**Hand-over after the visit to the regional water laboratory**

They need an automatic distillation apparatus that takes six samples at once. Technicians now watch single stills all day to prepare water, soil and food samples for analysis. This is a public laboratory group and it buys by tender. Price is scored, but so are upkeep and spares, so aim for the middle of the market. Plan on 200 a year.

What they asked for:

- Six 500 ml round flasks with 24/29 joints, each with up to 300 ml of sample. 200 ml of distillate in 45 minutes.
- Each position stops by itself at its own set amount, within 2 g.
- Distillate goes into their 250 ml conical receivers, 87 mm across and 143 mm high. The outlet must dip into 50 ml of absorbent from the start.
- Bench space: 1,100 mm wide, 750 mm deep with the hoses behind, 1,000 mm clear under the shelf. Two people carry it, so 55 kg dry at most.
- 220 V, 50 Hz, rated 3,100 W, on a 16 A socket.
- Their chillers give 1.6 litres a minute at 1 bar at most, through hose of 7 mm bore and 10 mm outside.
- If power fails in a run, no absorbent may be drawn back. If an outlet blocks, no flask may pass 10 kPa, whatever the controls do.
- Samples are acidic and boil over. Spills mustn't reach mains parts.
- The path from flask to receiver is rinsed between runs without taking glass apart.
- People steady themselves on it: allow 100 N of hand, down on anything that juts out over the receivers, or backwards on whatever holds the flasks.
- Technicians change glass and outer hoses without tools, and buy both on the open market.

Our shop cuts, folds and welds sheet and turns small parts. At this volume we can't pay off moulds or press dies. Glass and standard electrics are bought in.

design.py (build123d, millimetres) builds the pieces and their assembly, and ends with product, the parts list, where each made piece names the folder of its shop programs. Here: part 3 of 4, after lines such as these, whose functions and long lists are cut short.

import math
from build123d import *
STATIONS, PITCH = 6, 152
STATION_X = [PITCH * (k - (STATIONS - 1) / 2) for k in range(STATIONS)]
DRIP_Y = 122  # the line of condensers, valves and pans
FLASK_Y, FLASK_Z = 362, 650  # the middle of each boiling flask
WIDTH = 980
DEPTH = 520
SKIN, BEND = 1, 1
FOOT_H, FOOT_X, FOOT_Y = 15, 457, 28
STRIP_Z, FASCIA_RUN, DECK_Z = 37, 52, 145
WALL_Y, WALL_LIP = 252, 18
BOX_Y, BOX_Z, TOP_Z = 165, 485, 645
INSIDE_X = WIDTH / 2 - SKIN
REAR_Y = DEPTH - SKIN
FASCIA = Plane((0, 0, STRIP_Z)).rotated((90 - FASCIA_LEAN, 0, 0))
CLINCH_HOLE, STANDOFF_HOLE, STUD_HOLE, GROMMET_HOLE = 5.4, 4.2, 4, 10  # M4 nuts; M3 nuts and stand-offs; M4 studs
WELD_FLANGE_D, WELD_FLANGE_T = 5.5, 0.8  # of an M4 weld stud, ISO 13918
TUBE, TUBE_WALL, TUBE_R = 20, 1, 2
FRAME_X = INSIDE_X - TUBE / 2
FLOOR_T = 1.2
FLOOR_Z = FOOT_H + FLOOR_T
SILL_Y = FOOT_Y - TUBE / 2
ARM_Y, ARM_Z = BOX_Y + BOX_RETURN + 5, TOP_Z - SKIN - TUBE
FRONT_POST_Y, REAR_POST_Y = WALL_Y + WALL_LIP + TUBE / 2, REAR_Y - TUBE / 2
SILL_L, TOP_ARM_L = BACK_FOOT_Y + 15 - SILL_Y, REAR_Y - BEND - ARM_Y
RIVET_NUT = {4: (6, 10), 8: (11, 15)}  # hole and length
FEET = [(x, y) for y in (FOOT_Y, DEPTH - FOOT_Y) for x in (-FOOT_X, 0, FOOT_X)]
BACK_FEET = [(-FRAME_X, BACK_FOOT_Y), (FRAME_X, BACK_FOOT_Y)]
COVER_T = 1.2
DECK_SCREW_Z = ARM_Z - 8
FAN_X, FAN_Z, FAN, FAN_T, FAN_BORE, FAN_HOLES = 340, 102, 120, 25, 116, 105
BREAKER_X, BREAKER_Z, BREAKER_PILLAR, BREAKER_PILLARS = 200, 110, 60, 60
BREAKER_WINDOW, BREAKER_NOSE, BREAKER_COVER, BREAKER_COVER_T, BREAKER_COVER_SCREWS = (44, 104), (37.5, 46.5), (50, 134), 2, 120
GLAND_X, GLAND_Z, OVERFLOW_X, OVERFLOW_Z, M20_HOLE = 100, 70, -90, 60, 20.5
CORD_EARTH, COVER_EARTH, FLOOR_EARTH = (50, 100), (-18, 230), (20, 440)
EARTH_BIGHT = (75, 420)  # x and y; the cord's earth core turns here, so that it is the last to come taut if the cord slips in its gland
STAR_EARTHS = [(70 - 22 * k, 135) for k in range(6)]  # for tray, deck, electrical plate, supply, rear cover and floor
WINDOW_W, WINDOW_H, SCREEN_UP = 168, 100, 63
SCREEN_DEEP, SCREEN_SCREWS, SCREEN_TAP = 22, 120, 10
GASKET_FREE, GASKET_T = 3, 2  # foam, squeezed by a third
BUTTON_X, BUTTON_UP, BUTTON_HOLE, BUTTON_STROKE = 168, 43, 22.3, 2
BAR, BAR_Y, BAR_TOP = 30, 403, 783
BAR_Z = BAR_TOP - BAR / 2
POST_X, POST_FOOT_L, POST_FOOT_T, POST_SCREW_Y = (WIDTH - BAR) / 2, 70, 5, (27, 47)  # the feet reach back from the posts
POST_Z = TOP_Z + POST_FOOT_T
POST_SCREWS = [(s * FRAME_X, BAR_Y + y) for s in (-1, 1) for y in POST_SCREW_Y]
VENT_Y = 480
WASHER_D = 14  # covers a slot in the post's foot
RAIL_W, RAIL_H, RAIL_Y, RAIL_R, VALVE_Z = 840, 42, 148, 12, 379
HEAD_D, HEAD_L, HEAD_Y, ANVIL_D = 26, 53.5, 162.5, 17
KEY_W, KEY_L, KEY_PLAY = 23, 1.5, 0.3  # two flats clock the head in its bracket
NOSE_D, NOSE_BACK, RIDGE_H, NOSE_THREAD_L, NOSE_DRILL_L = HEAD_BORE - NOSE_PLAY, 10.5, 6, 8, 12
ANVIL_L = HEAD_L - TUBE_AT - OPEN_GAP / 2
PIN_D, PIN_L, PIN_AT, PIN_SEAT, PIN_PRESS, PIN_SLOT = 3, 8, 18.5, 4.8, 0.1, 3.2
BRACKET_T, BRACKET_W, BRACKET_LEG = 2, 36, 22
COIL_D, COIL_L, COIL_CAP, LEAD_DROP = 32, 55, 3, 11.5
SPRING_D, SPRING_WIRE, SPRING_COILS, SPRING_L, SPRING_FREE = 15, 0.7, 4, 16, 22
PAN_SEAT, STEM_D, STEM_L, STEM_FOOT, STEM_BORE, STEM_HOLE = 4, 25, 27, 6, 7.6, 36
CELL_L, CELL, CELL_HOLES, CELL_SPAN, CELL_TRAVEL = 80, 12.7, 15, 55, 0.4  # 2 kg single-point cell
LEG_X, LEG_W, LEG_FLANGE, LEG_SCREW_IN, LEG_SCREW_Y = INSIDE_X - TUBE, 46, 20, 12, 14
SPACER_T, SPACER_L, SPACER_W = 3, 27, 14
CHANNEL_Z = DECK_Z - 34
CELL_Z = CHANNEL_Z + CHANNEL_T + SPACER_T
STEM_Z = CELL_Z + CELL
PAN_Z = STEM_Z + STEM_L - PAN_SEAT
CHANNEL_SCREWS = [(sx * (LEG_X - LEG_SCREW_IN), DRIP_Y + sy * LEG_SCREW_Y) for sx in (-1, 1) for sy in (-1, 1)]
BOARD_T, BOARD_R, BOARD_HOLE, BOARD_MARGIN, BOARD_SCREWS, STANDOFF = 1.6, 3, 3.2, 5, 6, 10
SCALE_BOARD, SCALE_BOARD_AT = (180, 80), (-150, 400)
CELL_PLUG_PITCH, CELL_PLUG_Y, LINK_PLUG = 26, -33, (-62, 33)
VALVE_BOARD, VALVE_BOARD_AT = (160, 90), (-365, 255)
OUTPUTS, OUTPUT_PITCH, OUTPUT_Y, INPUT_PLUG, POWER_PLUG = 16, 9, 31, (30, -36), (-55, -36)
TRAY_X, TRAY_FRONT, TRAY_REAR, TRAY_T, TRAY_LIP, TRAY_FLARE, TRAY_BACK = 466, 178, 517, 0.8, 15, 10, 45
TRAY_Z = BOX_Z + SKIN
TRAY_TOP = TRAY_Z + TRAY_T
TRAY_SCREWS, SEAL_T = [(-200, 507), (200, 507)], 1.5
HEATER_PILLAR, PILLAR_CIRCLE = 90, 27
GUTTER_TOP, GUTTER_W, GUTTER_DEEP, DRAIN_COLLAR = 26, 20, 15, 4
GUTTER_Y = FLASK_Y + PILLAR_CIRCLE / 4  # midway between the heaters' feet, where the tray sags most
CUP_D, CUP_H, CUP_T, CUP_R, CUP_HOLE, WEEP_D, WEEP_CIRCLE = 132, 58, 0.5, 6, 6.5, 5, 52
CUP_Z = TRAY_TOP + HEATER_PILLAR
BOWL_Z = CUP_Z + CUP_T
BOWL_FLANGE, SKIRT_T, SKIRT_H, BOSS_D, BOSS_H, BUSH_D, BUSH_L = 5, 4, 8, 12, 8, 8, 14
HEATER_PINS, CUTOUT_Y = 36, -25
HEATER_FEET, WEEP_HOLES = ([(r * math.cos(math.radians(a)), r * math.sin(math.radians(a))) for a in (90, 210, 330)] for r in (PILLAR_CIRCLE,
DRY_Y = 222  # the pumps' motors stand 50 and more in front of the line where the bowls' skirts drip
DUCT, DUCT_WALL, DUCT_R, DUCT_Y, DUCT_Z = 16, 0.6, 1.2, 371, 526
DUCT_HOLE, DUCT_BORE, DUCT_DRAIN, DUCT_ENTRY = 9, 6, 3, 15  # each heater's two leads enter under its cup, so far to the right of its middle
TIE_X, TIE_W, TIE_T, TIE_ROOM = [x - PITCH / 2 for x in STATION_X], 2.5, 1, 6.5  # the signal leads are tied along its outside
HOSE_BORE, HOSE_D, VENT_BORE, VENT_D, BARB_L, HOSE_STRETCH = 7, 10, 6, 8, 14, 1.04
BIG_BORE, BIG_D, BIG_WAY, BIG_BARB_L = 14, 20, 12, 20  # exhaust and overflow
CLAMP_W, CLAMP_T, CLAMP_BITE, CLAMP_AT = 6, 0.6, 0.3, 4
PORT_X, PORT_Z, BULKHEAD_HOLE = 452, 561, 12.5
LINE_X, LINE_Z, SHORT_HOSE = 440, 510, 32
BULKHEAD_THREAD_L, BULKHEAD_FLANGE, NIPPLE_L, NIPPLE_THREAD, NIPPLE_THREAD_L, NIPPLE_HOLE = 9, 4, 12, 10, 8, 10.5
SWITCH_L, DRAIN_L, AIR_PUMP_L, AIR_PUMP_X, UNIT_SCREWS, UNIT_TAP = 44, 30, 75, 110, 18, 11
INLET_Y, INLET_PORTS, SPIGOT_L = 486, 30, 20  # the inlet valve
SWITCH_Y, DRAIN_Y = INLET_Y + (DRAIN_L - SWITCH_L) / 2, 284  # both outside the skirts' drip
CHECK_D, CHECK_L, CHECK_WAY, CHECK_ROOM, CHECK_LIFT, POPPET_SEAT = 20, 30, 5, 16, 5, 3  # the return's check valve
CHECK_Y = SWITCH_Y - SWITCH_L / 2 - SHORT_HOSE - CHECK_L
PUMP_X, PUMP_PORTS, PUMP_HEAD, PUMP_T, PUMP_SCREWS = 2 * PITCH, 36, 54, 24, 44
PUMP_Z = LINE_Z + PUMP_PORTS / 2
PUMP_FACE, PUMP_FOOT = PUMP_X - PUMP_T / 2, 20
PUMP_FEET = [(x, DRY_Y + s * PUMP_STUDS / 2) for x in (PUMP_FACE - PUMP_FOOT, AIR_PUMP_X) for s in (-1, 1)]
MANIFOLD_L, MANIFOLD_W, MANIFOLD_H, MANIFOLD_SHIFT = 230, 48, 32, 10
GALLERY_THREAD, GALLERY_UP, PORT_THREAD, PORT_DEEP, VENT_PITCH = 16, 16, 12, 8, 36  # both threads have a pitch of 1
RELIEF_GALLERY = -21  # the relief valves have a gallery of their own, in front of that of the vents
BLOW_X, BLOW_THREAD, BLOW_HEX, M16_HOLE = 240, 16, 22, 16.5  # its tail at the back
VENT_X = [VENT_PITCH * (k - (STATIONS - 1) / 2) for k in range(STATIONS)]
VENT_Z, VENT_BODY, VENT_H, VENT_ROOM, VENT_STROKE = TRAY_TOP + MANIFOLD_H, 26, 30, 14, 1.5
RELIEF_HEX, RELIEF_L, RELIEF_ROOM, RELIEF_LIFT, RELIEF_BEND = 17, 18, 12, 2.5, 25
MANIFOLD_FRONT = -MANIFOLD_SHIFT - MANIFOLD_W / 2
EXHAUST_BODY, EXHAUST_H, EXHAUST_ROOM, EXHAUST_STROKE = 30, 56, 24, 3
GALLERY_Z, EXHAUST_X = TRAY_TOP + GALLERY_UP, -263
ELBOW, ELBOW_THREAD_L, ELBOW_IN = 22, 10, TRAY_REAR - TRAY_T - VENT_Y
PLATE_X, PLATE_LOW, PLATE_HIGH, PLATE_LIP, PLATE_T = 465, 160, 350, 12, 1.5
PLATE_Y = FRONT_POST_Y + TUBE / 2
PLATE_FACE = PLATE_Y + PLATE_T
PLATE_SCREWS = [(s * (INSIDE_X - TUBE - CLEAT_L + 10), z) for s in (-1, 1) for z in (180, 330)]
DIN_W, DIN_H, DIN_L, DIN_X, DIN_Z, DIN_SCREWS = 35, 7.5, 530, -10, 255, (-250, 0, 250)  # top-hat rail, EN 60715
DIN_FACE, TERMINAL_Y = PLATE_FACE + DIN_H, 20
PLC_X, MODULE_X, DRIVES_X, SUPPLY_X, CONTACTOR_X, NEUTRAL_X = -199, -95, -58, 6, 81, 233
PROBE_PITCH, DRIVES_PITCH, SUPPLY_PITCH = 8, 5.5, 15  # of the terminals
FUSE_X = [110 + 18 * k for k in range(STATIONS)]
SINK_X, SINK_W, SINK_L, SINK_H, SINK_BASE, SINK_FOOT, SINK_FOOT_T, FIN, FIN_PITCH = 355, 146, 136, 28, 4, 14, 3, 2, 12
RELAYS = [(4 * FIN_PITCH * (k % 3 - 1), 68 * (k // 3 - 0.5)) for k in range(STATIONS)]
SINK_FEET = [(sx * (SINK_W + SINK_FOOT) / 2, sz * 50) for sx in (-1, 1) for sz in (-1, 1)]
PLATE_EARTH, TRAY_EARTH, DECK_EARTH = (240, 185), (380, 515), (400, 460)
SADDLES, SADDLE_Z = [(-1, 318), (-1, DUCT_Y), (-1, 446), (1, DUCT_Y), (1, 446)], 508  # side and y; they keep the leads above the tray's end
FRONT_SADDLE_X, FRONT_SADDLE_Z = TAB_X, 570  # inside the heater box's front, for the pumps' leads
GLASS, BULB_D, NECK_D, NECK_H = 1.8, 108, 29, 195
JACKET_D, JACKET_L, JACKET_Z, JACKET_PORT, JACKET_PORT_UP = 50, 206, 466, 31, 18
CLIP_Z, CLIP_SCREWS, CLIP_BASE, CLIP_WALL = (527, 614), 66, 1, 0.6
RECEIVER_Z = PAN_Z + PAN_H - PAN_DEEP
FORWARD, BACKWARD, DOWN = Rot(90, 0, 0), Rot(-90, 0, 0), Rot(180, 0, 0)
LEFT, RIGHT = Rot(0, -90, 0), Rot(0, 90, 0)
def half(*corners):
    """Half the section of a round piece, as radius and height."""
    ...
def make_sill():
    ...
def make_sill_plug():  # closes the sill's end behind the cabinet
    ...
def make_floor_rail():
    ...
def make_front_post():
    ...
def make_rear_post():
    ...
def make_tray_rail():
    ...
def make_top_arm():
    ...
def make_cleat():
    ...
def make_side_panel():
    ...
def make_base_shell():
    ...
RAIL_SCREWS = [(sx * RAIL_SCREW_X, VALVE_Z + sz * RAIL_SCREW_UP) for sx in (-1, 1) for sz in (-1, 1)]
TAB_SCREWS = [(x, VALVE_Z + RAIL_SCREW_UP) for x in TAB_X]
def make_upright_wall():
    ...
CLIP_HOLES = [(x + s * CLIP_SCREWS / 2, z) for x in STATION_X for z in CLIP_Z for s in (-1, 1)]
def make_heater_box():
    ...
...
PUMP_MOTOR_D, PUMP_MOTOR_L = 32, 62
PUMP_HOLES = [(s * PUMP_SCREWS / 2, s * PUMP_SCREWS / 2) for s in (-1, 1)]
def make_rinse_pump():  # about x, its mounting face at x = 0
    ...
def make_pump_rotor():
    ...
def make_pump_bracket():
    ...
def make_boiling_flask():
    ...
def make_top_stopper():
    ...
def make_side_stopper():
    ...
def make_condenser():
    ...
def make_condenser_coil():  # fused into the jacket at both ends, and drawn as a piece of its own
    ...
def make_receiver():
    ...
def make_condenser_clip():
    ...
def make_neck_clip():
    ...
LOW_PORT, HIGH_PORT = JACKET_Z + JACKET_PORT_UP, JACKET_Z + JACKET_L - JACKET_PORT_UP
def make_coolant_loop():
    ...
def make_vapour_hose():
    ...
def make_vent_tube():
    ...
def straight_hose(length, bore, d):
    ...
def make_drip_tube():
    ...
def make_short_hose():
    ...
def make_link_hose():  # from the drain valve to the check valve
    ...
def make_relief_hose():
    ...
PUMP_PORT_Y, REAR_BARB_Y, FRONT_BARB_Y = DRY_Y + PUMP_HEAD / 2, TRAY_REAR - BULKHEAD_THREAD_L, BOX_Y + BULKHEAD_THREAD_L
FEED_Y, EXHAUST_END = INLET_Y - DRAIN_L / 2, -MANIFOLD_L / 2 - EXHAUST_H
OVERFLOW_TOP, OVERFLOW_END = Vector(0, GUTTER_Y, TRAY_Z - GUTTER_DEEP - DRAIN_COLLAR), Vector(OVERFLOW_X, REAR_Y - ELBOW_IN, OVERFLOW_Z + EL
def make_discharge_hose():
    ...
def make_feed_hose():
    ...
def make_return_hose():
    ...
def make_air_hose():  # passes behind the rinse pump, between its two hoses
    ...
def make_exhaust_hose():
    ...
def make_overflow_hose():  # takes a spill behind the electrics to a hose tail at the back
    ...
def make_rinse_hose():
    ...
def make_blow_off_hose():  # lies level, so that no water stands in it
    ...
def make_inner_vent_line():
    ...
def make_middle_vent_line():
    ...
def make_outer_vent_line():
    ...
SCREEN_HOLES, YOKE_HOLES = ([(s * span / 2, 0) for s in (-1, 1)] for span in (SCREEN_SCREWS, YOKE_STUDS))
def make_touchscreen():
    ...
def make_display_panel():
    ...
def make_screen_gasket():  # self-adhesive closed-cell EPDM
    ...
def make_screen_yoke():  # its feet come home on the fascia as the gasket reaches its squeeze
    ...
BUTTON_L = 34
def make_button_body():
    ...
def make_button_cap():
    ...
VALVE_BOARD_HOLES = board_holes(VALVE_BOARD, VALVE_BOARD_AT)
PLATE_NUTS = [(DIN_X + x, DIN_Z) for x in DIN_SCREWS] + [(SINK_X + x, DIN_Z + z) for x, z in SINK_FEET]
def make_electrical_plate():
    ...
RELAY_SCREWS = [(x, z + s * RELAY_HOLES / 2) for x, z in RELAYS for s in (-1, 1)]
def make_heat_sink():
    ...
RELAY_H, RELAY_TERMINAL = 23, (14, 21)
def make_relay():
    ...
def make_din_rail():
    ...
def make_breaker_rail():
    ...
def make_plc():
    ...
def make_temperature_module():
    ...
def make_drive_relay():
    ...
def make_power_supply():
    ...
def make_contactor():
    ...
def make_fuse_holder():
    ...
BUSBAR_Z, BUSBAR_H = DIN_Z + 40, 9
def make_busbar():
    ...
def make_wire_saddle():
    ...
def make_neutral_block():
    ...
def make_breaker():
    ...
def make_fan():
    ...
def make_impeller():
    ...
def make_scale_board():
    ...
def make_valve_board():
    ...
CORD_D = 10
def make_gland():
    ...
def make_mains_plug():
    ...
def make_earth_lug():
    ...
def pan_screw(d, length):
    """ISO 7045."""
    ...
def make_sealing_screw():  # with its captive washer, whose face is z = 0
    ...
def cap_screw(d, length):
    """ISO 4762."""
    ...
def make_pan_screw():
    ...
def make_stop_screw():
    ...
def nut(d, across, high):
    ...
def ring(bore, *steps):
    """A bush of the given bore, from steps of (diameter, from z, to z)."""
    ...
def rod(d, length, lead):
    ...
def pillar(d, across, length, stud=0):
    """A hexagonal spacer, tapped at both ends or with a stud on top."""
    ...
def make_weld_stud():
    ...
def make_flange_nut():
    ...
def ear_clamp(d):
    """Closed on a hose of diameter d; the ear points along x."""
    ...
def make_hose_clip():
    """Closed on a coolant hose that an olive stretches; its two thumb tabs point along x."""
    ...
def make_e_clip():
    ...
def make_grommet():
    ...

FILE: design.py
def make_foot():
    with BuildPart() as part:
        revolve(half((0, 0), (12.5, 0, 2), (14, FOOT_H), (4, FOOT_H), (4, FOOT_H + 14), (0, FOOT_H + 14)), Axis.Z)
    return part.part


# ---------------------------------------------------------------- where things sit

SIDES = (-1, 1)
TURNED = Rot(0, 0, 180)
FACING_REAR = Location(Plane((0, 0, 0), x_dir=(-1, 0, 0), z_dir=(0, 1, 0)))
SCREEN, BUTTON = FASCIA.location * Pos(0, SCREEN_UP), FASCIA.location * Pos(BUTTON_X, BUTTON_UP)
VALVES = [Pos(x, HEAD_Y, VALVE_Z) * FORWARD for x in STATION_X]
FLASKS = [Pos(x, FLASK_Y, FLASK_Z) for x in STATION_X]
HEATERS = [Pos(x, FLASK_Y, CUP_Z) for x in STATION_X]
BULKHEADS = [Pos(s * PORT_X, BOX_Y, PORT_Z) * FORWARD for s in SIDES]
REAR_BULKHEADS = [Pos(PUMP_X, TRAY_REAR, LINE_Z) * BACKWARD]
PUMP = Pos(PUMP_FACE, DRY_Y, PUMP_Z)
PUMP_SEATS = [Pos(x, y, TRAY_TOP) for x, y in PUMP_FEET]
CHECK = Pos(LINE_X, CHECK_Y, LINE_Z) * BACKWARD
RELIEFS = [Pos(x, VENT_Y + MANIFOLD_FRONT - RELIEF_L, GALLERY_Z) * BACKWARD for x in VENT_X]
RELIEF_ENDS = [Pos(s * MANIFOLD_L / 2, VENT_Y + RELIEF_GALLERY, GALLERY_Z) * turn for s, turn in zip(SIDES, (LEFT, RIGHT))]
RELIEF_TAIL = Pos(BLOW_X, TRAY_REAR, GALLERY_Z) * BACKWARD
SADDLE_SEATS = [*[(Pos(s * INSIDE_X, y, SADDLE_Z) * Rot(0, 0, 180 * (s > 0)), f"Side panel-{1 + (s > 0)}") for s, y in SADDLES],
                *[(Plane((x, BOX_Y + SKIN, FRONT_SADDLE_Z), x_dir=(0, 1, 0), z_dir=(1, 0, 0)).location, "Heater box-1") for x in FRONT_SADDLE_X]]
BREAKER_RAIL_Y = REAR_Y - BREAKER_PILLAR - 1
SINK_FACE = PLATE_FACE + SINK_H
PLUG_AT = (-60, 650, 0)
LUG_UP = FORWARD * Rot(0, 0, 90)
EARTHS = [  # each stud's foot, the height of its lug's seat, and its sheet; the first is for the cord's earth, the last is welded on
    (Pos(CORD_EARTH[0], DEPTH, CORD_EARTH[1]) * FORWARD, SKIN, "Inlet panel-1"), *[(Pos(x, DEPTH, z) * LUG_UP, SKIN, "Inlet panel-1") for x, z in STAR_EARTHS],
    (Pos(PLATE_EARTH[0], PLATE_Y, PLATE_EARTH[1]) * FACING_REAR, PLATE_T, "Electrical plate-1"), (Pos(*DECK_EARTH, TOP_Z) * DOWN, SKIN, "Heater deck-1"),
    (Pos(*FLOOR_EARTH, FOOT_H) * TURNED, FLOOR_T, "Floor-1"), (Pos(COVER_EARTH[0], REAR_Y + COVER_T, COVER_EARTH[1]) * LUG_UP, COVER_T, "Rear cover-1"),
    (Pos(TRAY_EARTH[0], TRAY_REAR - TRAY_T, TRAY_EARTH[1]) * LUG_UP, WELD_FLANGE_T, "Spill tray-1")]
YOKE_SEATS = [SCREEN * Pos(x, y, -SKIN) * DOWN for x, y in YOKE_HOLES]
LEG_SCREWS = [Pos(math.copysign(LEG_X, x), y, FLOOR_Z + TUBE / 2) * (LEFT if x > 0 else RIGHT) for x, y in CHANNEL_SCREWS]
FRAME_NUTS = [
    *[Pos(x, y, FLOOR_Z) * DOWN for x, y in FLOOR_SCREWS], *[Pos(x, y, TRAY_Z) for x, y in TRAY_SCREWS], *[Pos(x, y, ARM_Z + TUBE) for x, y in POST_SCREWS],
    *[Pos(x, REAR_Y, z) * BACKWARD for x, z in COVER_SCREWS + [(s * FRAME_X, DECK_SCREW_Z) for s in SIDES]], *LEG_SCREWS]

VENTS, EXHAUST = [Pos(x, VENT_Y, VENT_Z) for x in VENT_X], Pos(-MANIFOLD_L / 2, VENT_Y, GALLERY_Z) * LEFT
NIPPLES = [Pos(x, VENT_Y, TOP_Z) for x in STATION_X]
ELBOWS = [(Pos(EXHAUST_X, TRAY_REAR - TRAY_T, GALLERY_Z) * BACKWARD, TRAY_T), (Pos(OVERFLOW_X, REAR_Y, OVERFLOW_Z) * BACKWARD * Rot(0, 0, -90), SKIN)]
AIR_PUMP = Pos(AIR_PUMP_X, DRY_Y, TRAY_TOP) * TURNED
UP, BELOW, FRONT, REAR, PORT, STARBOARD = [0, 0, 1], [0, 0, -1], [0, -1, 0], [0, 1, 0], [-1, 0, 0], [1, 0, 0]


def on_barb(root, way, ear=UP):
    return Plane(root, x_dir=ear, z_dir=way).location * Pos(0, 0, CLAMP_AT)


CLAMPS = {  # each inner hose that can come under pressure, and the barbs at its ends
    "Feed hose-1": (on_barb((-PORT_X, FRONT_BARB_Y, PORT_Z), REAR), on_barb((-LINE_X, FEED_Y, LINE_Z), FRONT)),
    "Return hose-1": (on_barb((PORT_X, FRONT_BARB_Y, PORT_Z), REAR), on_barb((LINE_X, DRAIN_Y - DRAIN_L / 2, LINE_Z), FRONT)),
    "Short hose-1": (on_barb((LINE_X, CHECK_Y + CHECK_L, LINE_Z), REAR), on_barb((LINE_X, SWITCH_Y - SWITCH_L / 2, LINE_Z), FRONT)),
    "Link hose-1": (on_barb((LINE_X, DRAIN_Y + DRAIN_L / 2, LINE_Z), REAR), on_barb((LINE_X, CHECK_Y, LINE_Z), FRONT, STARBOARD)),
    "Air hose-1": (on_barb((AIR_PUMP_X + AIR_PUMP_L / 2, DRY_Y, LINE_Z), STARBOARD), on_barb((LINE_X - DRAIN_L / 2, DRAIN_Y, LINE_Z), PORT)),
    "Discharge hose-1": (on_barb((PUMP_X, PUMP_PORT_Y, LINE_Z), REAR), on_barb((PUMP_X, REAR_BARB_Y, LINE_Z), FRONT))}
BIG_CLAMPS = {
    "Exhaust hose-1": (on_barb((EXHAUST_END, VENT_Y, GALLERY_Z), PORT), on_barb((EXHAUST_X + ELBOW / 2, VENT_Y, GALLERY_Z), STARBOARD)),
    "Overflow hose-1": (on_barb(OVERFLOW_TOP, BELOW, REAR), on_barb(OVERFLOW_END, UP, PORT))}
HOSE_CLIPS = {  # on the outer coolant hoses, opened by hand
    "Inlet hose-1": (on_barb((-PORT_X, BOX_Y - BULKHEAD_FLANGE, PORT_Z), FRONT), on_barb((STATION_X[0] - JACKET_PORT, DRIP_Y, LOW_PORT), PORT, FRONT)),
    **{f"Coolant loop-{k}": (on_barb((x + JACKET_PORT, DRIP_Y, HIGH_PORT), STARBOARD, FRONT),
                             on_barb((x + PITCH - JACKET_PORT, DRIP_Y, LOW_PORT), PORT, FRONT)) for k, x in enumerate(STATION_X[:-1], 1)},
    "Outlet hose-1": (on_barb((STATION_X[-1] + JACKET_PORT, DRIP_Y, HIGH_PORT), STARBOARD, FRONT), on_barb((PORT_X, BOX_Y - BULKHEAD_FLANGE, PORT_Z), FRONT))}


# ---------------------------------------------------------------- wiring
# Every lead that comes down from the tray dips and rises again before its terminal, so that a drip leaves it on the way.
# Leads end at their terminal or socket; their plugs and ferrules, and the ties in the bay, are not drawn, and a pair shares one terminal


def lead(d, colour, *corners):
    """A cable along the corners, bent at four diameters' radius."""
    corners = [Vector(c) for c in corners]
    ways = [(b - a).normalized() for a, b in zip(corners, corners[1:])]
    spots = [(corners[0], ways[0])]
    for corner, before, after in zip(corners[1:], ways, ways[1:]):
        back = 4 * d * math.tan(math.radians(before.get_angle(after)) / 2)
        spots += [(corner - before * back, before), (corner + after * back, after)]
    spots.append((corners[-1], ways[-1]))
    return {"d": d, "finish": f"{colour} plastic", "through": [["frame", [round(v, 2) for v in at], [round(v, 4) for v in way]] for at, way in spots]}


def twin(*corners):
    """The red and the black lead of a 24 V part, side by side."""
    return [lead(1.6, colour, *[Vector(c) + (0.6 * side,) * 3 for c in corners]) for side, colour in ((1, "red"), (-1, "black"))]


WIRE_Y, RISER_X, EARTH_COLOUR = DIN_FACE + TERMINAL_Y, TRAY_X + 12, "#9bb800"


def upper(x, height=90):
    return Vector(x, WIRE_Y, DIN_Z + height / 2)


def lower(x, height=90):
    return Vector(x, WIRE_Y, DIN_Z - height / 2)


def jumper(d, colour, a, b, z):
    """From one terminal to another by way of the level z."""
    return lead(d, colour, a, (a.X, a.Y, z), (b.X, b.Y, z), b)


def plc(k):
    return PLC_X + 7.5 * (k - 8.5)


def supply(k):
    return SUPPLY_X + SUPPLY_PITCH * (k - 2.5)


def on_valve_board(x, y):
    return Vector(VALVE_BOARD_AT[0] - x, PLATE_Y + STANDOFF + BOARD_T, VALVE_BOARD_AT[1] + y)


def output(n):
    return on_valve_board(OUTPUT_PITCH * (n - (OUTPUTS - 1) / 2), OUTPUT_Y)


def on_scale_board(x, y):
    return Vector(SCALE_BOARD_AT[0] + x, SCALE_BOARD_AT[1] + y, FOOT_H + STANDOFF + BOARD_T)


def down_the_left(n, *corners):
    """Two leads from the tray, down the signal end of the upright, and by a drip loop to output n of the valve board."""
    (x, y, z), plug, level, lane = corners[-1], output(n), 274 - 2.8 * n, 320 + 3 * n
    return twin(*corners, (-RISER_X, y, z), (-RISER_X, y, 470), (-RISER_X, lane, 380), (-RISER_X, lane, level), (plug.X, lane, level), (plug.X, lane, plug.Z), plug)


def behind_the_duct(n):
    """The y and z of pair n of the leads that are tied along the duct's rear face."""
    return DUCT_Y + DUCT / 2 + 1.7 + 3 * (n // 4), DUCT_Z - 2.4 + 2.8 * (n % 4)


def along_the_front(n, *corners):
    """From a unit in the dry strip, through the saddles in the heater box's front and round the front post."""
    y, z = BOX_Y + 10, FRONT_SADDLE_Z + 4 * (n - 1)
    return (*corners, (corners[-1][0] - 30, y, z), (-405, y, z), (-455, 310 + 4 * n, z - 20))


def relay_terminal(k, side, up):
    return Vector(SINK_X + RELAYS[k][0] + side * RELAY_TERMINAL[0], SINK_FACE + RELAY_H - 1, DIN_Z + RELAYS[k][1] + up * RELAY_TERMINAL[1])


def station_cables(k):
    x, near, lane = STATION_X[k], 372 + 4 * k, 404 + 4 * k
    live_pin, neutral_pin, entry, mouth = x - HEATER_PINS / 2, x + HEATER_PINS / 2, x + DUCT_ENTRY, DUCT_Z + DUCT / 2
    row, column = divmod(k, 2)  # in the duct the pairs lie two abreast, the furthest lowest
    live_y, neutral_y, duct_z = DUCT_Y - 4.2 + 5.6 * column, DUCT_Y - 1.4 + 5.6 * column, DUCT_Z - 5.8 + 2.6 * row
    riser, live_z, neutral_z = RISER_X + 2.7 * row, 221 - 3 * k, 160 + 3 * k
    feed, load, control = relay_terminal(k, -1, 1), relay_terminal(k, 1, 1), relay_terminal(k, -1, -1)
    cut_y, cut_z, pin_z = FLASK_Y + CUTOUT_Y, CUP_Z - 20, BOWL_Z - BUSH_L
    fuse, neutral, drive = lower(FUSE_X[k], 80), lower(NEUTRAL_X + 6.5 * (k - 2.5), 60), lower(plc(12 + k))
    probe, probe_y, probe_z = upper(MODULE_X + PROBE_PITCH * (k - 2.5)), DUCT_Y - DUCT / 2 - 1.4 - 2.6 * (k // 3), DUCT_Z + 3 - 2.6 * (k % 3)
    cell, plug = Vector(x + CELL_END - CELL_L, DRIP_Y, CELL_Z + CELL / 2), on_scale_board(CELL_PLUG_PITCH * (k - 2.5), CELL_PLUG_Y)
    valve_z, valve_y = VALVE_Z - LEAD_DROP, 330 + 4 * k
    vent = (VENTS[k] * Pos(0, -VENT_BODY / 2 - SOCKET_OUT, VENT_H - SOCKET_DOWN)).position
    return [
        # fuse, relay, duct, cut-out, heater, duct, neutral
        lead(2.6, "brown", fuse, (fuse.X, WIRE_Y, 190 - 3 * k), (fuse.X, near, 190 - 3 * k), (feed.X, near, feed.Z), feed),
        lead(2.6, "white", load, (load.X, lane, load.Z), (load.X, lane, live_z), (riser, lane, live_z), (riser, lane, 400), (riser, live_y, 470),
             (riser, live_y, duct_z), (entry + 22, live_y, duct_z), (entry - 1.4, DUCT_Y, duct_z), (entry - 1.4, DUCT_Y, cut_z - 10.5),
             (x + 5, cut_y, cut_z - 10.5), (x + 5, cut_y, cut_z)),
        lead(2.6, "white", (x - 5, cut_y, cut_z), (x - 5, cut_y, cut_z - 14), (live_pin, FLASK_Y, cut_z - 14), (live_pin, FLASK_Y, pin_z)),
        lead(2.6, "blue", (neutral_pin, FLASK_Y, pin_z), (neutral_pin, FLASK_Y, pin_z - 5), (entry + 1.4, DUCT_Y, mouth + 7), (entry + 1.4, DUCT_Y, duct_z),
             (entry + 25, neutral_y, duct_z), (riser, neutral_y, duct_z), (riser, neutral_y, 470), (riser, lane + 26, 400), (riser, lane + 26, neutral_z),
             (neutral.X, lane + 26, neutral_z), (neutral.X, WIRE_Y, neutral_z), neutral),
        # the relay's input
        *twin(drive, (drive.X, WIRE_Y, 150 - 4 * k), (drive.X, near, 150 - 4 * k), (control.X, near, 150 - 4 * k), (control.X, near, control.Z), control),
        # thermocouple, along the duct's front face, and load cell
        lead(2.4, "green", (x, FLASK_Y, CUP_Z - 22), (x, FLASK_Y, CUP_Z - 27), (x - 2, probe_y, probe_z), (-RISER_X, probe_y, probe_z),
             (-RISER_X, probe_y, 405 + 3 * k), (probe.X, probe_y, 450 + 3 * k), (probe.X, WIRE_Y, 400), probe),
        lead(3, "grey", cell, cell + (-16, 0, 0), (cell.X - 16, 180 + 5 * k, cell.Z), (plug.X, 280, 60), (plug.X, plug.Y, 60), plug),
        # pinch valve and vent valve
        *twin((x, HEAD_Y - COIL_BACK + 3, valve_z), (x, valve_y, valve_z), (x, valve_y, valve_z + 30), (output(k).X, valve_y, valve_z + 70),
              (output(k).X, valve_y, output(k).Z), output(k)),
        *down_the_left(STATIONS + k, vent, vent + (0, -10, 0), vent + (-VENT_PITCH / 4, -40, 0), (vent.X - VENT_PITCH / 4, *behind_the_duct(k + 1))),
    ]


def common_cables():
    breaker_y, coil = BREAKER_RAIL_Y + DIN_H + TERMINAL_Y, CONTACTOR_X + 11
    inlet, *star, plate, deck, floor, cover, tray = ((at * Pos(17, 0, t + 2.2)).position for at, t, sheet in EARTHS)
    screen, button, inward = (SCREEN * Pos(-40, -30, -SCREEN_DEEP - 8)).position, (BUTTON * Pos(0, 0, -BUTTON_L)).position, -FASCIA.z_dir
    link, inputs, power = on_scale_board(*LINK_PLUG), on_valve_board(*INPUT_PLUG), on_valve_board(*POWER_PLUG)
    fan, tail = Vector(FAN_X - 42, REAR_Y - FAN_T, FAN_Z + 50), Vector(PLUG_AT) + (45, 0, 12)
    switch, (switch_y, switch_z) = Vector(LINE_X, SWITCH_Y, TRAY_TOP + UNIT_H + 6), behind_the_duct(0)
    exhaust, shut_off = (EXHAUST * Pos(0, -EXHAUST_BODY / 2 - SOCKET_OUT, EXHAUST_H - SOCKET_DOWN)).position, Vector(INLET_PORTS / 2 - LINE_X, INLET_Y - 12, 548)
    stripped = Vector(GLAND_X, DEPTH - 18, GLAND_Z)  # where the cord's sheath ends
    relay_coil, second_pole = DRIVES_X - DRIVES_PITCH, DRIVES_X + DRIVES_PITCH

    def earth(k, *corners):
        """From stud k of the cabinet, out under the inlet panel's lip."""
        return lead(3.4, EARTH_COLOUR, star[k], star[k] + (0, 0, 16), star[k] + (0, -45, 16), *corners)

    cables = [
        # cord, and an earth wire of its own from the cabinet to each part
        lead(CORD_D, "black", tail, (GLAND_X, tail.Y, tail.Z), (GLAND_X, 585, GLAND_Z), stripped),
        lead(3.4, EARTH_COLOUR, stripped + (-2, 0, 2), stripped + (-2, -22, 2), (*EARTH_BIGHT, GLAND_Z), (*EARTH_BIGHT, inlet.Z),
             (inlet.X + 18, inlet.Y - 2, inlet.Z), inlet),
        earth(0, (100, 461, 215), (RISER_X + 3, 461, 380), (RISER_X + 3, 461, 552), (tray.X + 40, 490, 552), tray + (0, 0, 20), tray),
        earth(1, (80, 461, 222), (RISER_X - 3, 461, 390), (RISER_X - 3, 461, 590), deck + (28, 0, 0), deck),
        earth(2, (star[2].X, 420, 135), (plate.X - 60, 330, plate.Z), plate + (-22, 2, 0), plate),
        earth(3, (supply(3), 420, 160), (supply(3), WIRE_Y, 160), lower(supply(3))),
        earth(4, (cover.X, 430, 215), (cover.X, 470, cover.Z + 24), cover + (0, 0, 24), cover),
        earth(5, (star[5].X, floor.Y, 110), (star[5].X, floor.Y, floor.Z), floor),
        # contactor to the fuses' busbar and to the neutral block; mains to the 24 V supply
        jumper(3.4, "brown", upper(CONTACTOR_X - 11, 84), Vector(FUSE_X[0], WIRE_Y, BUSBAR_Z + BUSBAR_H), 325),
        jumper(3.4, "blue", upper(CONTACTOR_X, 84), upper(NEUTRAL_X + 6.5 * 2.5, 60), 335),
        jumper(2.9, "brown", lower(CONTACTOR_X - 11, 84), lower(supply(5)), 195),
        jumper(2.9, "blue", lower(CONTACTOR_X, 84), lower(supply(4)), 188),
        # 24 V to the PLC; through the drive relay's first pole to the valve board and to an input of the PLC
        *twin(upper(supply(0)), (supply(0), WIRE_Y, 338), (plc(17), WIRE_Y, 338), upper(plc(17))),
        jumper(2.6, "red", upper(supply(1)), upper(DRIVES_X), 324),
        *[lead(2.6, colour, lower(x), (x, WIRE_Y, z), (x, 362, z), (power.X + dx, 362, z), (power.X + dx, 362, power.Z), power + (dx, 0, 0))
          for colour, x, z, dx in (("red", DRIVES_X, 176, 2), ("black", supply(0), 172, -2))],
        jumper(2.4, "red", lower(DRIVES_X), lower(plc(4)), 194),
        # sheathed cables from the PLC: temperature module, valve board, screen, scale board
        jumper(3, "grey", lower(MODULE_X - 2.5 * PROBE_PITCH), lower(plc(11)), 185),
        lead(7, "grey", lower(plc(1)), (plc(1), WIRE_Y, 165), (inputs.X, 385, 165), (inputs.X, 385, inputs.Z + 5), (inputs.X, 325, inputs.Z), inputs),
        lead(4.5, "grey", screen, screen + inward * 22, (plc(6), 130, 44), (plc(6), WIRE_Y, 44), lower(plc(6))),
        lead(4.5, "grey", link, (link.X, link.Y, 70), (plc(8), WIRE_Y, 100), lower(plc(8))),
        # 24 V, button, coil of the drive relay, 0 V
        lead(3, "red", button + (3, 0, 0), button + inward * 22 + (3, 0, 0), (BUTTON_X + 3, 270, 52), (supply(1), WIRE_Y, 70), lower(supply(1))),
        lead(3, "red", button - (3, 0, 0), button + inward * 22 - (3, 0, 0), (BUTTON_X - 3, 265, 58), (relay_coil, WIRE_Y, 76), lower(relay_coil)),
        jumper(2.4, "black", upper(relay_coil), upper(supply(3)), 331),
        # PLC, contactor coil, the drive relay's second pole, 0 V
        jumper(2.4, "red", upper(coil, 84), upper(plc(16)), 345),
        jumper(2.4, "red", lower(coil, 84), lower(second_pole), 181),
        jumper(2.4, "black", upper(second_pole), upper(supply(2)), 317),
        # the button's lamp
        *twin(button + (0, 0, 5), button + inward * 22 + (0, 0, 5), (BUTTON_X - 30, 255, 64), (plc(10), WIRE_Y, 86), lower(plc(10))),
        # rinse pump and exhaust valve on one output, air pump and drain valve on the next; inlet valve, fan, flow switch
        *down_the_left(12, *along_the_front(0, (PUMP_FACE - PUMP_MOTOR_L, DRY_Y, PUMP_Z + 8), (PUMP_FACE - PUMP_MOTOR_L - 20, DRY_Y, PUMP_Z + 8))),
        *down_the_left(12, exhaust, exhaust + (0, -10, 0), (exhaust.X, 435, DUCT_Z), (exhaust.X, *behind_the_duct(7))),
        *down_the_left(13, *along_the_front(1, (AIR_PUMP_X - AIR_PUMP_L / 2, DRY_Y, LINE_Z + 6), (AIR_PUMP_X - AIR_PUMP_L / 2 - 15, DRY_Y, LINE_Z + 6))),
        *down_the_left(13, *along_the_front(2, (LINE_X, DRAIN_Y - 12, 545), (LINE_X, DRAIN_Y - 24, 545), (410, 225, 560))),
        *down_the_left(14, shut_off, (shut_off.X, 460, shut_off.Z)),
        *twin(fan, (fan.X, 404, fan.Z), (fan.X - 60, 404, 118), (output(15).X, 404, 118), (output(15).X, 404, output(15).Z), output(15)),
        *twin(switch, switch + (0, 0, 14), (LINE_X, 440, switch.Z + 14), (LINE_X - 12, switch_y, switch_z), (-RISER_X, switch_y, switch_z),
              (-RISER_X, switch_y, 320), (plc(2), switch_y, 345), (plc(2), WIRE_Y, 345), upper(plc(2))),
    ]
    for pole, colour in ((-1, "brown"), (1, "blue")):  # cord, breaker, contactor
        x, end = BREAKER_X + 9 * pole, lower(CONTACTOR_X - 5.5 + 5.5 * pole, 84)
        core, level = stripped + (1.8 * pole, 0, -1.5), BREAKER_Z + 64 + 3 * pole
        cables.append(lead(3.4, colour, core, (core.X, 450, core.Z), (core.X + 20, 450, level), (x, breaker_y, level), (x, breaker_y, BREAKER_Z + 42)))
        cables.append(lead(3.4, colour, (x, breaker_y, BREAKER_Z - 42), (x, breaker_y, 50), (x, 400, 50), (end.X, WIRE_Y, 110), end))
    return cables


# ---------------------------------------------------------------- words for the product's tables

WHITE = "#eeeeea paint"
EACH = range(1, STATIONS + 1)


def made(name, material, finish, **more):
    return {name: {"folder": name.lower().replace(" ", "_"), "material": material, "finish": finish, **more}}


def bought(name, title, finish, material, grams, **more):
    return {name: {"bought": title, "finish": finish, "material": material, "grams": grams, **more}}


def thread(male, d, pitch, start, end):
    return {"male": male, "d": d, "pitch": pitch, "from": list(start), "to": list(end)}


def tapped(d, pitch, spots, start, end):
    return [thread(False, d, pitch, (x, y, start), (x, y, end)) for x, y in spots]


def silicone(name, grams, bore=HOSE_BORE, d=HOSE_D, **more):
    return bought(name, f"silicone hose {bore} x {d}, cut to length", "#f4f4ee rubber", "silicone", grams, **more)


def copies(name, last, first=1):
    return [f"{name}-{k}" for k in range(first, last + 1)]


def own(name, k, each):
    """The copies that belong to station k."""
    return copies(name, each * k, each * (k - 1) + 1)


def put(names, way=None, travel=30):
    step = {"put": [names] if isinstance(names, str) else names}
    return {**step, "from": list(way), "travel": travel} if way else step


def threaded(*names):
    return [{"put": [name], "in_place": "threaded"} for name in names]


def joined(how, one, others):
    return [[other, one, how] for other in others]


if __name__ == "__main__":
    sill, floor_rail, front_post, rear_post, top_arm, cleat = make_sill(), make_floor_rail(), make_front_post(), make_rear_post(), make_top_arm(), make_cleat()
    side_panel, top_post, post_foot, foot = make_side_panel(), make_top_post(), make_post_foot(), make_foot()
    foot_washer, sill_plug, hose_clip = ring(8.4, (24, 0, FLOOR_T)), make_sill_plug(), make_hose_clip()
    head, anvil, nose, bracket, solenoid, plunger = make_valve_head(), make_anvil(), make_nose(), make_valve_bracket(), make_solenoid(), make_plunger()
    spring, e_clip, guide_pin = make_return_spring(), make_e_clip(), make_guide_pin()
    leg, spacer, cell, live_end, stem = make_scale_leg(), make_cell_spacer(), make_load_cell(), make_live_end(), make_pan_stem()
    pan, pan_fixing, stop_screw = make_pan(), make_pan_screw(), make_stop_screw()
    cup, bowl, insulation, thermocouple, cutout = make_reflector_cup(), make_heater_bowl(), make_insulation(), make_thermocouple(), make_cutout()
    vent_valve, vent_plunger, bulkhead, nipple = make_vent_valve(), make_vent_plunger(), make_bulkhead(), make_deck_nipple()
    relay, fuse_holder, grommet, saddle = make_relay(), make_fuse_holder(), make_grommet(), make_wire_saddle()
    flask, top_stopper, side_stopper, receiver = make_boiling_flask(), make_top_stopper(), make_side_stopper(), make_receiver()
    condenser, coil, condenser_clip, neck_clip = make_condenser(), make_condenser_coil(), make_condenser_clip(), make_neck_clip()
    loop, vapour_hose, vent_tube, drip_tube = make_coolant_loop(), make_vapour_hose(), make_vent_tube(), make_drip_tube()
    inner_line, middle_line, outer_line = make_inner_vent_line(), make_middle_vent_line(), make_outer_vent_line()
    m3x5, m3x6, m3x8, m4x6, m4x8, m4x10, post_screw = (pan_screw(d, length) for d, length in ((3, 5), (3, 6), (3, 8), (4, 6), (4, 8), (4, 10), (4, 16)))
    m5x8, fan_screw, lock_nut, m3_clinch_nut = pan_screw(5, 8), pan_screw(4.8, 13), nut(4, 7, 5), ring(3, (STANDOFF_HOLE, -0.9, 0), (6.3, 0, 1.5))
    m4x16, m5x16 = cap_screw(4, 16), cap_screw(5, 16)
    m4_nut, m10_nut, m12_nut, earth_stud, earth_lug = nut(4, 7, 3.2), nut(10, 16, 5), nut(12, 18, 6), rod(4, 12, 0.45), make_earth_lug()
    clinch_nut, standoff = ring(4, (CLINCH_HOLE, -0.9, 0), (7.9, 0, 2)), ring(3, (STANDOFF_HOLE, 0, STANDOFF))
    rivet_nut, foot_nut = (ring(d, (RIVET_NUT[d][0], -RIVET_NUT[d][1], 0)) for d in (4, 8))  # without their countersunk rim and their bulge
    heater_pillar, breaker_pillar = pillar(4, 7, HEATER_PILLAR, 8), pillar(4, 7, BREAKER_PILLAR)
    tray_end, sealing_screw, elbow, m20_nut, stem_grommet = make_tray_end(), make_sealing_screw(), make_elbow_bulkhead(), nut(20, 26, 5), make_stem_grommet()
    weld_stud, flange_nut, hose_clamp, big_clamp = make_weld_stud(), make_flange_nut(), ear_clamp(HOSE_D), ear_clamp(BIG_D)
    vent_tee, relief_valve, relief_poppet, relief_hose = make_vent_tee(), make_relief_valve(), make_relief_poppet(), make_relief_hose()
    duct_grommet, duct_tie, post_washer = make_duct_grommet(), make_duct_tie(), ring(4.2, (WASHER_D, 0, SEAL_T))

    assembly = Compound(children=[
        *[Pos(s * FRAME_X, SILL_Y, FLOOR_Z + TUBE / 2) * sill for s in SIDES],  # Sill
        *[Pos(0, y, FLOOR_Z + TUBE / 2) * floor_rail for y in (FOOT_Y, DEPTH - FOOT_Y)],  # Floor rail
        *[Pos(s * FRAME_X, FRONT_POST_Y, FLOOR_Z + TUBE) * front_post for s in SIDES],  # Front post
        *[Pos(s * FRAME_X, REAR_POST_Y, FLOOR_Z + TUBE) * rear_post for s in SIDES],  # Rear post
        Pos(0, REAR_POST_Y, TRAY_Z - TUBE / 2) * make_tray_rail(),  # Tray rail-1
        *[Pos(s * FRAME_X, ARM_Y, ARM_Z + TUBE / 2) * top_arm for s in SIDES],  # Top arm
        *[Pos(x, PLATE_Y, z) * FORWARD * Rot(0, 0, 180 * (x < 0)) * cleat for x, z in PLATE_SCREWS],  # Cleat
        *[Pos(x, 0, 0) * side_panel for x in (-WIDTH / 2, INSIDE_X)],  # Side panel
        make_base_shell(),  # Base shell-1
        make_upright_wall(),  # Upright wall-1
        make_heater_box(),  # Heater box-1
        make_inlet_panel(),  # Inlet panel-1
        make_heater_deck(),  # Heater deck-1
        make_deck_seal(),  # Deck seal-1
        Pos(0, 0, FOOT_H) * make_floor(),  # Floor-1
        Pos(0, REAR_Y, 0) * FACING_REAR * make_rear_cover(),  # Rear cover-1
        *[at * rivet_nut for at in FRAME_NUTS],  # Frame nut
        *[Pos(s * FRAME_X, SILL_Y + SILL_L, FLOOR_Z + TUBE / 2) * sill_plug for s in SIDES],  # Sill plug
        *[Pos(x, y, FLOOR_Z) * DOWN * foot_nut for x, y in FEET + BACK_FEET],  # Foot nut
        *[Pos(x, y, FOOT_H) * foot_washer for x, y in BACK_FEET],  # Foot washer
        *[Pos(x, y, 0) * foot for x, y in FEET + BACK_FEET],  # Foot
        *[Pos(x, y, FOOT_H) * DOWN * m4x8 for x, y in FLOOR_SCREWS],  # Floor screw
        *[Pos(x, y, FLOOR_Z) * clinch_nut for x, y in HATCH_SCREWS],  # Hatch nut
        Pos(0, 0, FOOT_H - FLOOR_T) * make_floor_hatch(),  # Floor hatch-1
        *[Pos(x, y, FOOT_H - FLOOR_T) * DOWN * m4x6 for x, y in HATCH_SCREWS],  # Hatch screw
        *[Pos(x, REAR_Y + COVER_T, z) * BACKWARD * m4x8 for x, z in COVER_SCREWS],  # Cover screw
        *[Pos(s * FRAME_X, DEPTH, DECK_SCREW_Z) * BACKWARD * m4x8 for s in SIDES],  # Deck screw
        Pos(0, BAR_Y, BAR_Z) * make_top_bar(),  # Top bar-1
        *[Pos(s * POST_X, BAR_Y, POST_Z) * Rot(0, 0, 180 * (s < 0)) * top_post for s in SIDES],  # Top post
        *[Pos(s * POST_X, BAR_Y, TOP_Z + POST_FOOT_T / 2) * Rot(0, 180 * (s < 0), 0) * post_foot for s in SIDES],  # Post foot
        *[Pos(x, y, POST_Z) * post_washer for x, y in POST_SCREWS],  # Post washer
        *[Pos(x, y, POST_Z + SEAL_T) * post_screw for x, y in POST_SCREWS],  # Post screw
        *[Pos(x, BAR_Y - BAR / 2, BAR_Z) * FORWARD * rivet_nut for x in STATION_X],  # Bar nut
        *[Pos(x, BAR_Y - BAR / 2, BAR_Z) * neck_clip for x in STATION_X],  # Neck clip
        *[Pos(x, BAR_Y - BAR / 2 - CLIP_BASE, BAR_Z) * FORWARD * m4x8 for x in STATION_X],  # Neck clip screw
        *[Pos(x, BOX_Y + SKIN, z) * BACKWARD * clinch_nut for x, z in CLIP_HOLES],  # Clip nut
        *[Pos(x, BOX_Y, z) * condenser_clip for x in STATION_X for z in CLIP_Z],  # Condenser clip
        *[Pos(x, BOX_Y - CLIP_BASE, z) * FORWARD * m4x6 for x, z in CLIP_HOLES],  # Clip screw
        Pos(0, 0, VALVE_Z) * make_rail_band(),  # Rail band-1
        Pos(0, 0, VALVE_Z + BRACKET_UP) * make_rail_top(),  # Rail top-1
        Pos(0, 0, VALVE_Z - RAIL_H / 2) * make_rail_bottom(),  # Rail bottom-1
        *[Pos(x, WALL_Y - SKIN, z) * FORWARD * clinch_nut for x, z in RAIL_SCREWS + TAB_SCREWS],  # Rail nut
        *[Pos(x, WALL_Y + SKIN, z) * BACKWARD * m4x6 for x, z in RAIL_SCREWS + TAB_SCREWS],  # Rail screw
        *[Pos(x, WALL_Y, VALVE_Z - LEAD_DROP) * FORWARD * grommet for x in STATION_X],  # Grommet
        *[at * head for at in VALVES],  # Valve head
        *[at * Pos(0, 0, HEAD_L - ANVIL_L) * anvil for at in VALVES],  # Anvil
        *[at * Pos(0, 0, NOSE_BACK) * nose for at in VALVES],  # Nose
        *[at * Pos(0, -PIN_SEAT - PIN_L, PIN_AT) * BACKWARD * guide_pin for at in VALVES],  # Guide pin
        *[at * Pos(0, 0, KEY_L) * bracket for at in VALVES],  # Valve bracket
        *[at * Pos(x, BRACKET_UP - BRACKET_T, KEY_L + z) * FORWARD * m3_clinch_nut for at in VALVES for x, z in BRACKET_HOLES],  # Bracket nut
        *[at * solenoid for at in VALVES],  # Solenoid
        *[at * plunger for at in VALVES],  # Plunger
        *[at * Pos(0, 0, COIL_BACK - SPRING_L) * spring for at in VALVES],  # Return spring
        *[at * Pos(0, 0, COIL_BACK - SPRING_L - 1.1) * e_clip for at in VALVES],  # Spring clip

        *[Pos(x, y, VALVE_Z + RAIL_H / 2) * m3x5 for x, y in VALVE_HOLES],  # Valve screw
        *[Pos(s * LEG_X, DRIP_Y) * Rot(0, 0, 180 * (s < 0)) * leg for s in SIDES],  # Scale leg
        *[at * Pos(0, 0, BRACKET_T) * m4x8 for at in LEG_SCREWS],  # Leg screw
        Pos(0, DRIP_Y, CHANNEL_Z) * make_scale_channel(),  # Scale channel-1
        *[Pos(x, y, CHANNEL_Z - BRACKET_T) * DOWN * m4x8 for x, y in CHANNEL_SCREWS],  # Channel screw
        *[Pos(x - CELL_SPAN, DRIP_Y, CELL_Z - SPACER_T) * spacer for x in STATION_X],  # Cell spacer
        *[Pos(x, DRIP_Y, CELL_Z) * cell for x in STATION_X],  # Load cell
        *[Pos(x, DRIP_Y, CELL_Z) * live_end for x in STATION_X],  # Live end
        *[Pos(x + dx, DRIP_Y, CHANNEL_Z) * DOWN * m5x16 for x in STATION_X for dx, dy in FIXED_HOLES],  # Cell screw
        *[Pos(x, DRIP_Y, CELL_Z - CELL_TRAVEL - 12) * DOWN * stop_screw for x in STATION_X],  # Stop screw
        *[Pos(x, DRIP_Y, CHANNEL_Z) * DOWN * m4_nut for x in STATION_X],  # Stop nut
        *[Pos(x, DRIP_Y, STEM_Z) * stem for x in STATION_X],  # Pan stem
        *[Pos(x + dx, DRIP_Y, STEM_Z + STEM_FOOT) * m4x16 for x in STATION_X for dx, dy in LIVE_HOLES],  # Stem screw
        *[Pos(x, DRIP_Y, DECK_Z) * stem_grommet for x in STATION_X],  # Stem grommet
        *[Pos(x, DRIP_Y, PAN_Z) * pan for x in STATION_X],  # Pan
        *[Pos(x, DRIP_Y, RECEIVER_Z - 0.22) * pan_fixing for x in STATION_X],  # Pan screw
        *[Pos(x, y, FOOT_H) * standoff for x, y in board_holes(SCALE_BOARD, SCALE_BOARD_AT)],  # Floor standoff
        Pos(*SCALE_BOARD_AT, FOOT_H + STANDOFF) * make_scale_board(),  # Scale board-1
        *[Pos(x, y, FOOT_H + STANDOFF + BOARD_T) * m3x6 for x, y in board_holes(SCALE_BOARD, SCALE_BOARD_AT)],  # Scale board screw
        SCREEN * make_touchscreen(),  # Touchscreen-1
        SCREEN * make_display_panel(),  # Display panel-1
        SCREEN * Pos(0, 0, -SKIN - GASKET_FREE) * make_screen_gasket(),  # Screen gasket-1
        SCREEN * make_screen_yoke(),  # Screen yoke-1
        *[SCREEN * Pos(x, y, -SCREEN_DEEP - BRACKET_T) * DOWN * m4x10 for x, y in SCREEN_HOLES],  # Yoke screw
        *[at * weld_stud for at in (*YOKE_SEATS, EARTHS[-1][0], *PUMP_SEATS)],  # Weld stud
        *[at * Pos(0, 0, BRACKET_T) * flange_nut for at in YOKE_SEATS],  # Yoke nut
        BUTTON * make_button_body(),  # Button body-1
        BUTTON * make_button_cap(),  # Button cap-1
        BUTTON * Pos(0, 0, -SKIN) * DOWN * nut(22, 25, 3),  # Button nut-1
        Pos(0, 0, TRAY_Z) * make_spill_tray(),  # Spill tray-1
        *[Pos(x, 0, TRAY_Z) * tray_end for x in (-TRAY_X, TRAY_X - TRAY_T)],  # Tray end
        Pos(0, DUCT_Y, DUCT_Z) * make_wire_duct(),  # Wire duct-1
        Pos(TRAY_X, DUCT_Y, DUCT_Z) * make_duct_bush(),  # Duct bush-1
        *[Pos(x, DUCT_Y, DUCT_Z + DUCT / 2) * duct_grommet for x, y in DUCT_ENTRIES],  # Duct grommet
        *[Pos(x, DUCT_Y, DUCT_Z) * duct_tie for x in TIE_X],  # Duct tie
        *[Pos(x, y, TRAY_TOP) * sealing_screw for x, y in TRAY_SCREWS],  # Tray screw
        *[Pos(x, y, TRAY_Z) * DOWN * sealing_screw for x, y in TRAY_FIXINGS],  # Under screw
        Pos(0, GUTTER_Y, TRAY_Z - GUTTER_DEEP) * make_tray_drain(),  # Tray drain-1
        make_overflow_hose(),  # Overflow hose-1
        *[at * elbow for at, t in ELBOWS],  # Elbow bulkhead
        *[at * Pos(0, 0, t) * m20_nut for at, t in ELBOWS],  # Elbow nut
        *[at * Pos(x, y, -HEATER_PILLAR) * heater_pillar for at in HEATERS for x, y in HEATER_FEET],  # Heater pillar
        *[at * cup for at in HEATERS],  # Reflector cup
        *[at * Pos(0, 0, CUP_T) * insulation for at in HEATERS],  # Insulation
        *[at * Pos(0, 0, CUP_T) * bowl for at in HEATERS],  # Heater bowl
        *[at * thermocouple for at in HEATERS],  # Thermocouple
        *[at * Pos(0, CUTOUT_Y) * cutout for at in HEATERS],  # Thermal cutout
        Pos(0, VENT_Y, TRAY_TOP) * make_manifold(),  # Manifold-1
        *[at * vent_valve for at in VENTS],  # Vent valve
        *[at * vent_plunger for at in VENTS],  # Vent plunger
        *[at * Pos(0, 0, VENT_H) * vent_tee for at in VENTS],  # Vent tee
        *[at * relief_valve for at in RELIEFS],  # Relief valve
        *[at * relief_poppet for at in RELIEFS],  # Relief poppet
        *[Pos(x, VENT_Y) * relief_hose for x in VENT_X],  # Relief hose
        RELIEF_ENDS[0] * make_gallery_plug(),  # Gallery plug-1
        RELIEF_ENDS[1] * make_relief_barb(),  # Relief barb-1
        make_blow_off_hose(),  # Blow-off hose-1
        RELIEF_TAIL * make_relief_bulkhead(),  # Relief bulkhead-1
        RELIEF_TAIL * Pos(0, 0, -TRAY_T) * DOWN * nut(BLOW_THREAD, BLOW_HEX, 5),  # Relief nut-1
        EXHAUST * make_exhaust_valve(),  # Exhaust valve-1
        EXHAUST * make_exhaust_plunger(),  # Exhaust plunger-1
        Pos(MANIFOLD_L / 2, VENT_Y, GALLERY_Z) * RIGHT * make_rinse_barb(),  # Rinse barb-1
        PUMP * make_pump_bracket(),  # Pump bracket-1
        *[at * Pos(0, 0, BRACKET_T) * flange_nut for at in PUMP_SEATS],  # Pump nut
        PUMP * make_rinse_pump(),  # Rinse pump-1
        PUMP * make_pump_rotor(),  # Pump rotor-1
        *[PUMP * Pos(-BRACKET_T, y, z) * LEFT * m3x8 for y, z in PUMP_HOLES],  # Pump screw
        Pos(-LINE_X, INLET_Y, TRAY_TOP) * make_inlet_valve(),  # Inlet valve-1
        Pos(LINE_X, SWITCH_Y, TRAY_TOP) * make_flow_switch(),  # Flow switch-1
        CHECK * make_check_valve(),  # Check valve-1
        CHECK * make_check_poppet(),  # Check poppet-1
        Pos(LINE_X, DRAIN_Y, TRAY_TOP) * TURNED * make_drain_valve(),  # Drain valve-1
        AIR_PUMP * make_air_pump(),  # Air pump-1
        AIR_PUMP * AIR_INTAKE * straight_hose(INTAKE_L, HOSE_BORE, HOSE_D),  # Intake hose-1
        AIR_PUMP * AIR_INTAKE * Pos(0, 0, INTAKE_L - BARB_L) * make_air_filter(),  # Air filter-1
        *[at * bulkhead for at in BULKHEADS + REAR_BULKHEADS],  # Bulkhead
        *[at * Pos(0, 0, -t) * DOWN * m12_nut for some, t in ((BULKHEADS, SKIN), (REAR_BULKHEADS, TRAY_T)) for at in some],  # Bulkhead nut
        *[at * nipple for at in NIPPLES],  # Deck nipple
        *[at * Pos(0, 0, -SKIN) * DOWN * m10_nut for at in NIPPLES],  # Nipple nut
        CHECK * Pos(0, 0, CHECK_L) * make_short_hose(),  # Short hose-1
        CHECK * DOWN * make_link_hose(),  # Link hose-1
        make_air_hose(),  # Air hose-1
        Pos(EXHAUST_END, VENT_Y, GALLERY_Z) * LEFT * make_exhaust_hose(),  # Exhaust hose-1
        Pos(PUMP_X, REAR_BARB_Y, LINE_Z) * FORWARD * make_discharge_hose(),  # Discharge hose-1
        make_rinse_hose(),  # Rinse hose-1
        make_feed_hose(),  # Feed hose-1
        make_return_hose(),  # Return hose-1
        *[at * hose_clamp for ends in CLAMPS.values() for at in ends],  # Hose clamp
        *[at * big_clamp for ends in BIG_CLAMPS.values() for at in ends],  # Big clamp
        *[at * hose_clip for ends in HOSE_CLIPS.values() for at in ends],  # Hose clip
        *[Pos(0, VENT_Y) * turn * inner_line for turn in (TURNED, Pos())],  # Inner vent line
        *[Pos(0, VENT_Y) * turn * middle_line for turn in (TURNED, Pos())],  # Middle vent line
        *[Pos(0, VENT_Y) * turn * outer_line for turn in (TURNED, Pos())],  # Outer vent line
        make_electrical_plate(),  # Electrical plate-1
        *[Pos(x, PLATE_FACE, z) * BACKWARD * m5x8 for x, z in PLATE_SCREWS],  # Plate screw
        *[Pos(x, PLATE_Y, z) * FORWARD * clinch_nut for x, z in PLATE_NUTS],  # Plate nut
        Pos(DIN_X, PLATE_FACE, DIN_Z) * make_din_rail(),  # DIN rail-1
        *[Pos(DIN_X + x, PLATE_FACE + 1, DIN_Z) * BACKWARD * m4x6 for x in DIN_SCREWS],  # DIN screw
        Pos(PLC_X, DIN_FACE, DIN_Z) * make_plc(),  # PLC-1
        Pos(MODULE_X, DIN_FACE, DIN_Z) * make_temperature_module(),  # Temperature module-1
        Pos(DRIVES_X, DIN_FACE, DIN_Z) * make_drive_relay(),  # Drive relay-1
        Pos(SUPPLY_X, DIN_FACE, DIN_Z) * make_power_supply(),  # Power supply-1
        Pos(CONTACTOR_X, DIN_FACE, DIN_Z) * make_contactor(),  # Contactor-1
        *[Pos(x, DIN_FACE, DIN_Z) * fuse_holder for x in FUSE_X],  # Fuse holder
        Pos(0, WIRE_Y, BUSBAR_Z) * make_busbar(),  # Busbar-1
        Pos(NEUTRAL_X, DIN_FACE, DIN_Z) * make_neutral_block(),  # Neutral block-1
        Pos(SINK_X, PLATE_FACE, DIN_Z) * make_heat_sink(),  # Heat sink-1
        *[Pos(SINK_X + x, PLATE_FACE + SINK_FOOT_T, DIN_Z + z) * BACKWARD * m4x8 for x, z in SINK_FEET],  # Sink screw
        *[Pos(SINK_X + x, SINK_FACE, DIN_Z + z) * relay for x, z in RELAYS],  # Solid state relay
        *[Pos(SINK_X + x, SINK_FACE + 3, DIN_Z + z) * BACKWARD * m4x8 for x, z in RELAY_SCREWS],  # Relay screw
        *[Pos(x, PLATE_Y, z) * BACKWARD * standoff for x, z in VALVE_BOARD_HOLES],  # Plate standoff
        Pos(VALVE_BOARD_AT[0], PLATE_Y + STANDOFF, VALVE_BOARD_AT[1]) * FACING_REAR * make_valve_board(),  # Valve board-1
        *[Pos(x, PLATE_Y + STANDOFF + BOARD_T, z) * BACKWARD * m3x6 for x, z in VALVE_BOARD_HOLES],  # Valve board screw
        *[Pos(x, REAR_Y, z) * FORWARD * breaker_pillar for x, z in BREAKER_SCREWS],  # Breaker pillar
        Pos(BREAKER_X, BREAKER_RAIL_Y, BREAKER_Z) * make_breaker_rail(),  # Breaker rail-1
        Pos(BREAKER_X, BREAKER_RAIL_Y + DIN_H, BREAKER_Z) * make_breaker(),  # Breaker-1
        *[Pos(x, y, z) * way * m4x8 for y, way in ((BREAKER_RAIL_Y, FORWARD), (DEPTH, BACKWARD)) for x, z in BREAKER_SCREWS],  # Breaker screw
        *[Pos(x, REAR_Y, z) * FORWARD * clinch_nut for x, z in BREAKER_NUTS],  # Breaker nut
        Pos(BREAKER_X, DEPTH, BREAKER_Z) * BACKWARD * make_breaker_cover(),  # Breaker cover-1
        *[Pos(x, DEPTH + BREAKER_COVER_T, z) * BACKWARD * m4x8 for x, z in BREAKER_NUTS],  # Breaker cover screw
        Pos(FAN_X, REAR_Y, FAN_Z) * FORWARD * make_fan(),  # Fan-1
        Pos(FAN_X, REAR_Y, FAN_Z) * FORWARD * make_impeller(),  # Impeller-1
        *[Pos(x, DEPTH, z) * BACKWARD * fan_screw for x, z in FAN_SCREWS],  # Fan screw
        Pos(GLAND_X, DEPTH, GLAND_Z) * BACKWARD * make_gland(),  # Cord gland-1
        Pos(GLAND_X, REAR_Y, GLAND_Z) * FORWARD * m20_nut,  # Gland nut-1
        Pos(PLUG_AT) * make_mains_plug(),  # Mains plug-1
        *[at * earth_stud for at, t, sheet in EARTHS[:-1]],  # Earth stud
        *[at * Pos(0, 0, t) * earth_lug for at, t, sheet in EARTHS],  # Earth lug
        *[at * Pos(0, 0, t + 0.8) * lock_nut for at, t, sheet in EARTHS],  # Earth nut
        *[at * saddle for at, sheet in SADDLE_SEATS],  # Wire saddle
        *[at * flask for at in FLASKS],  # Boiling flask
        *[at * Pos(0, 0, NECK_H) * top_stopper for at in FLASKS],  # Top stopper
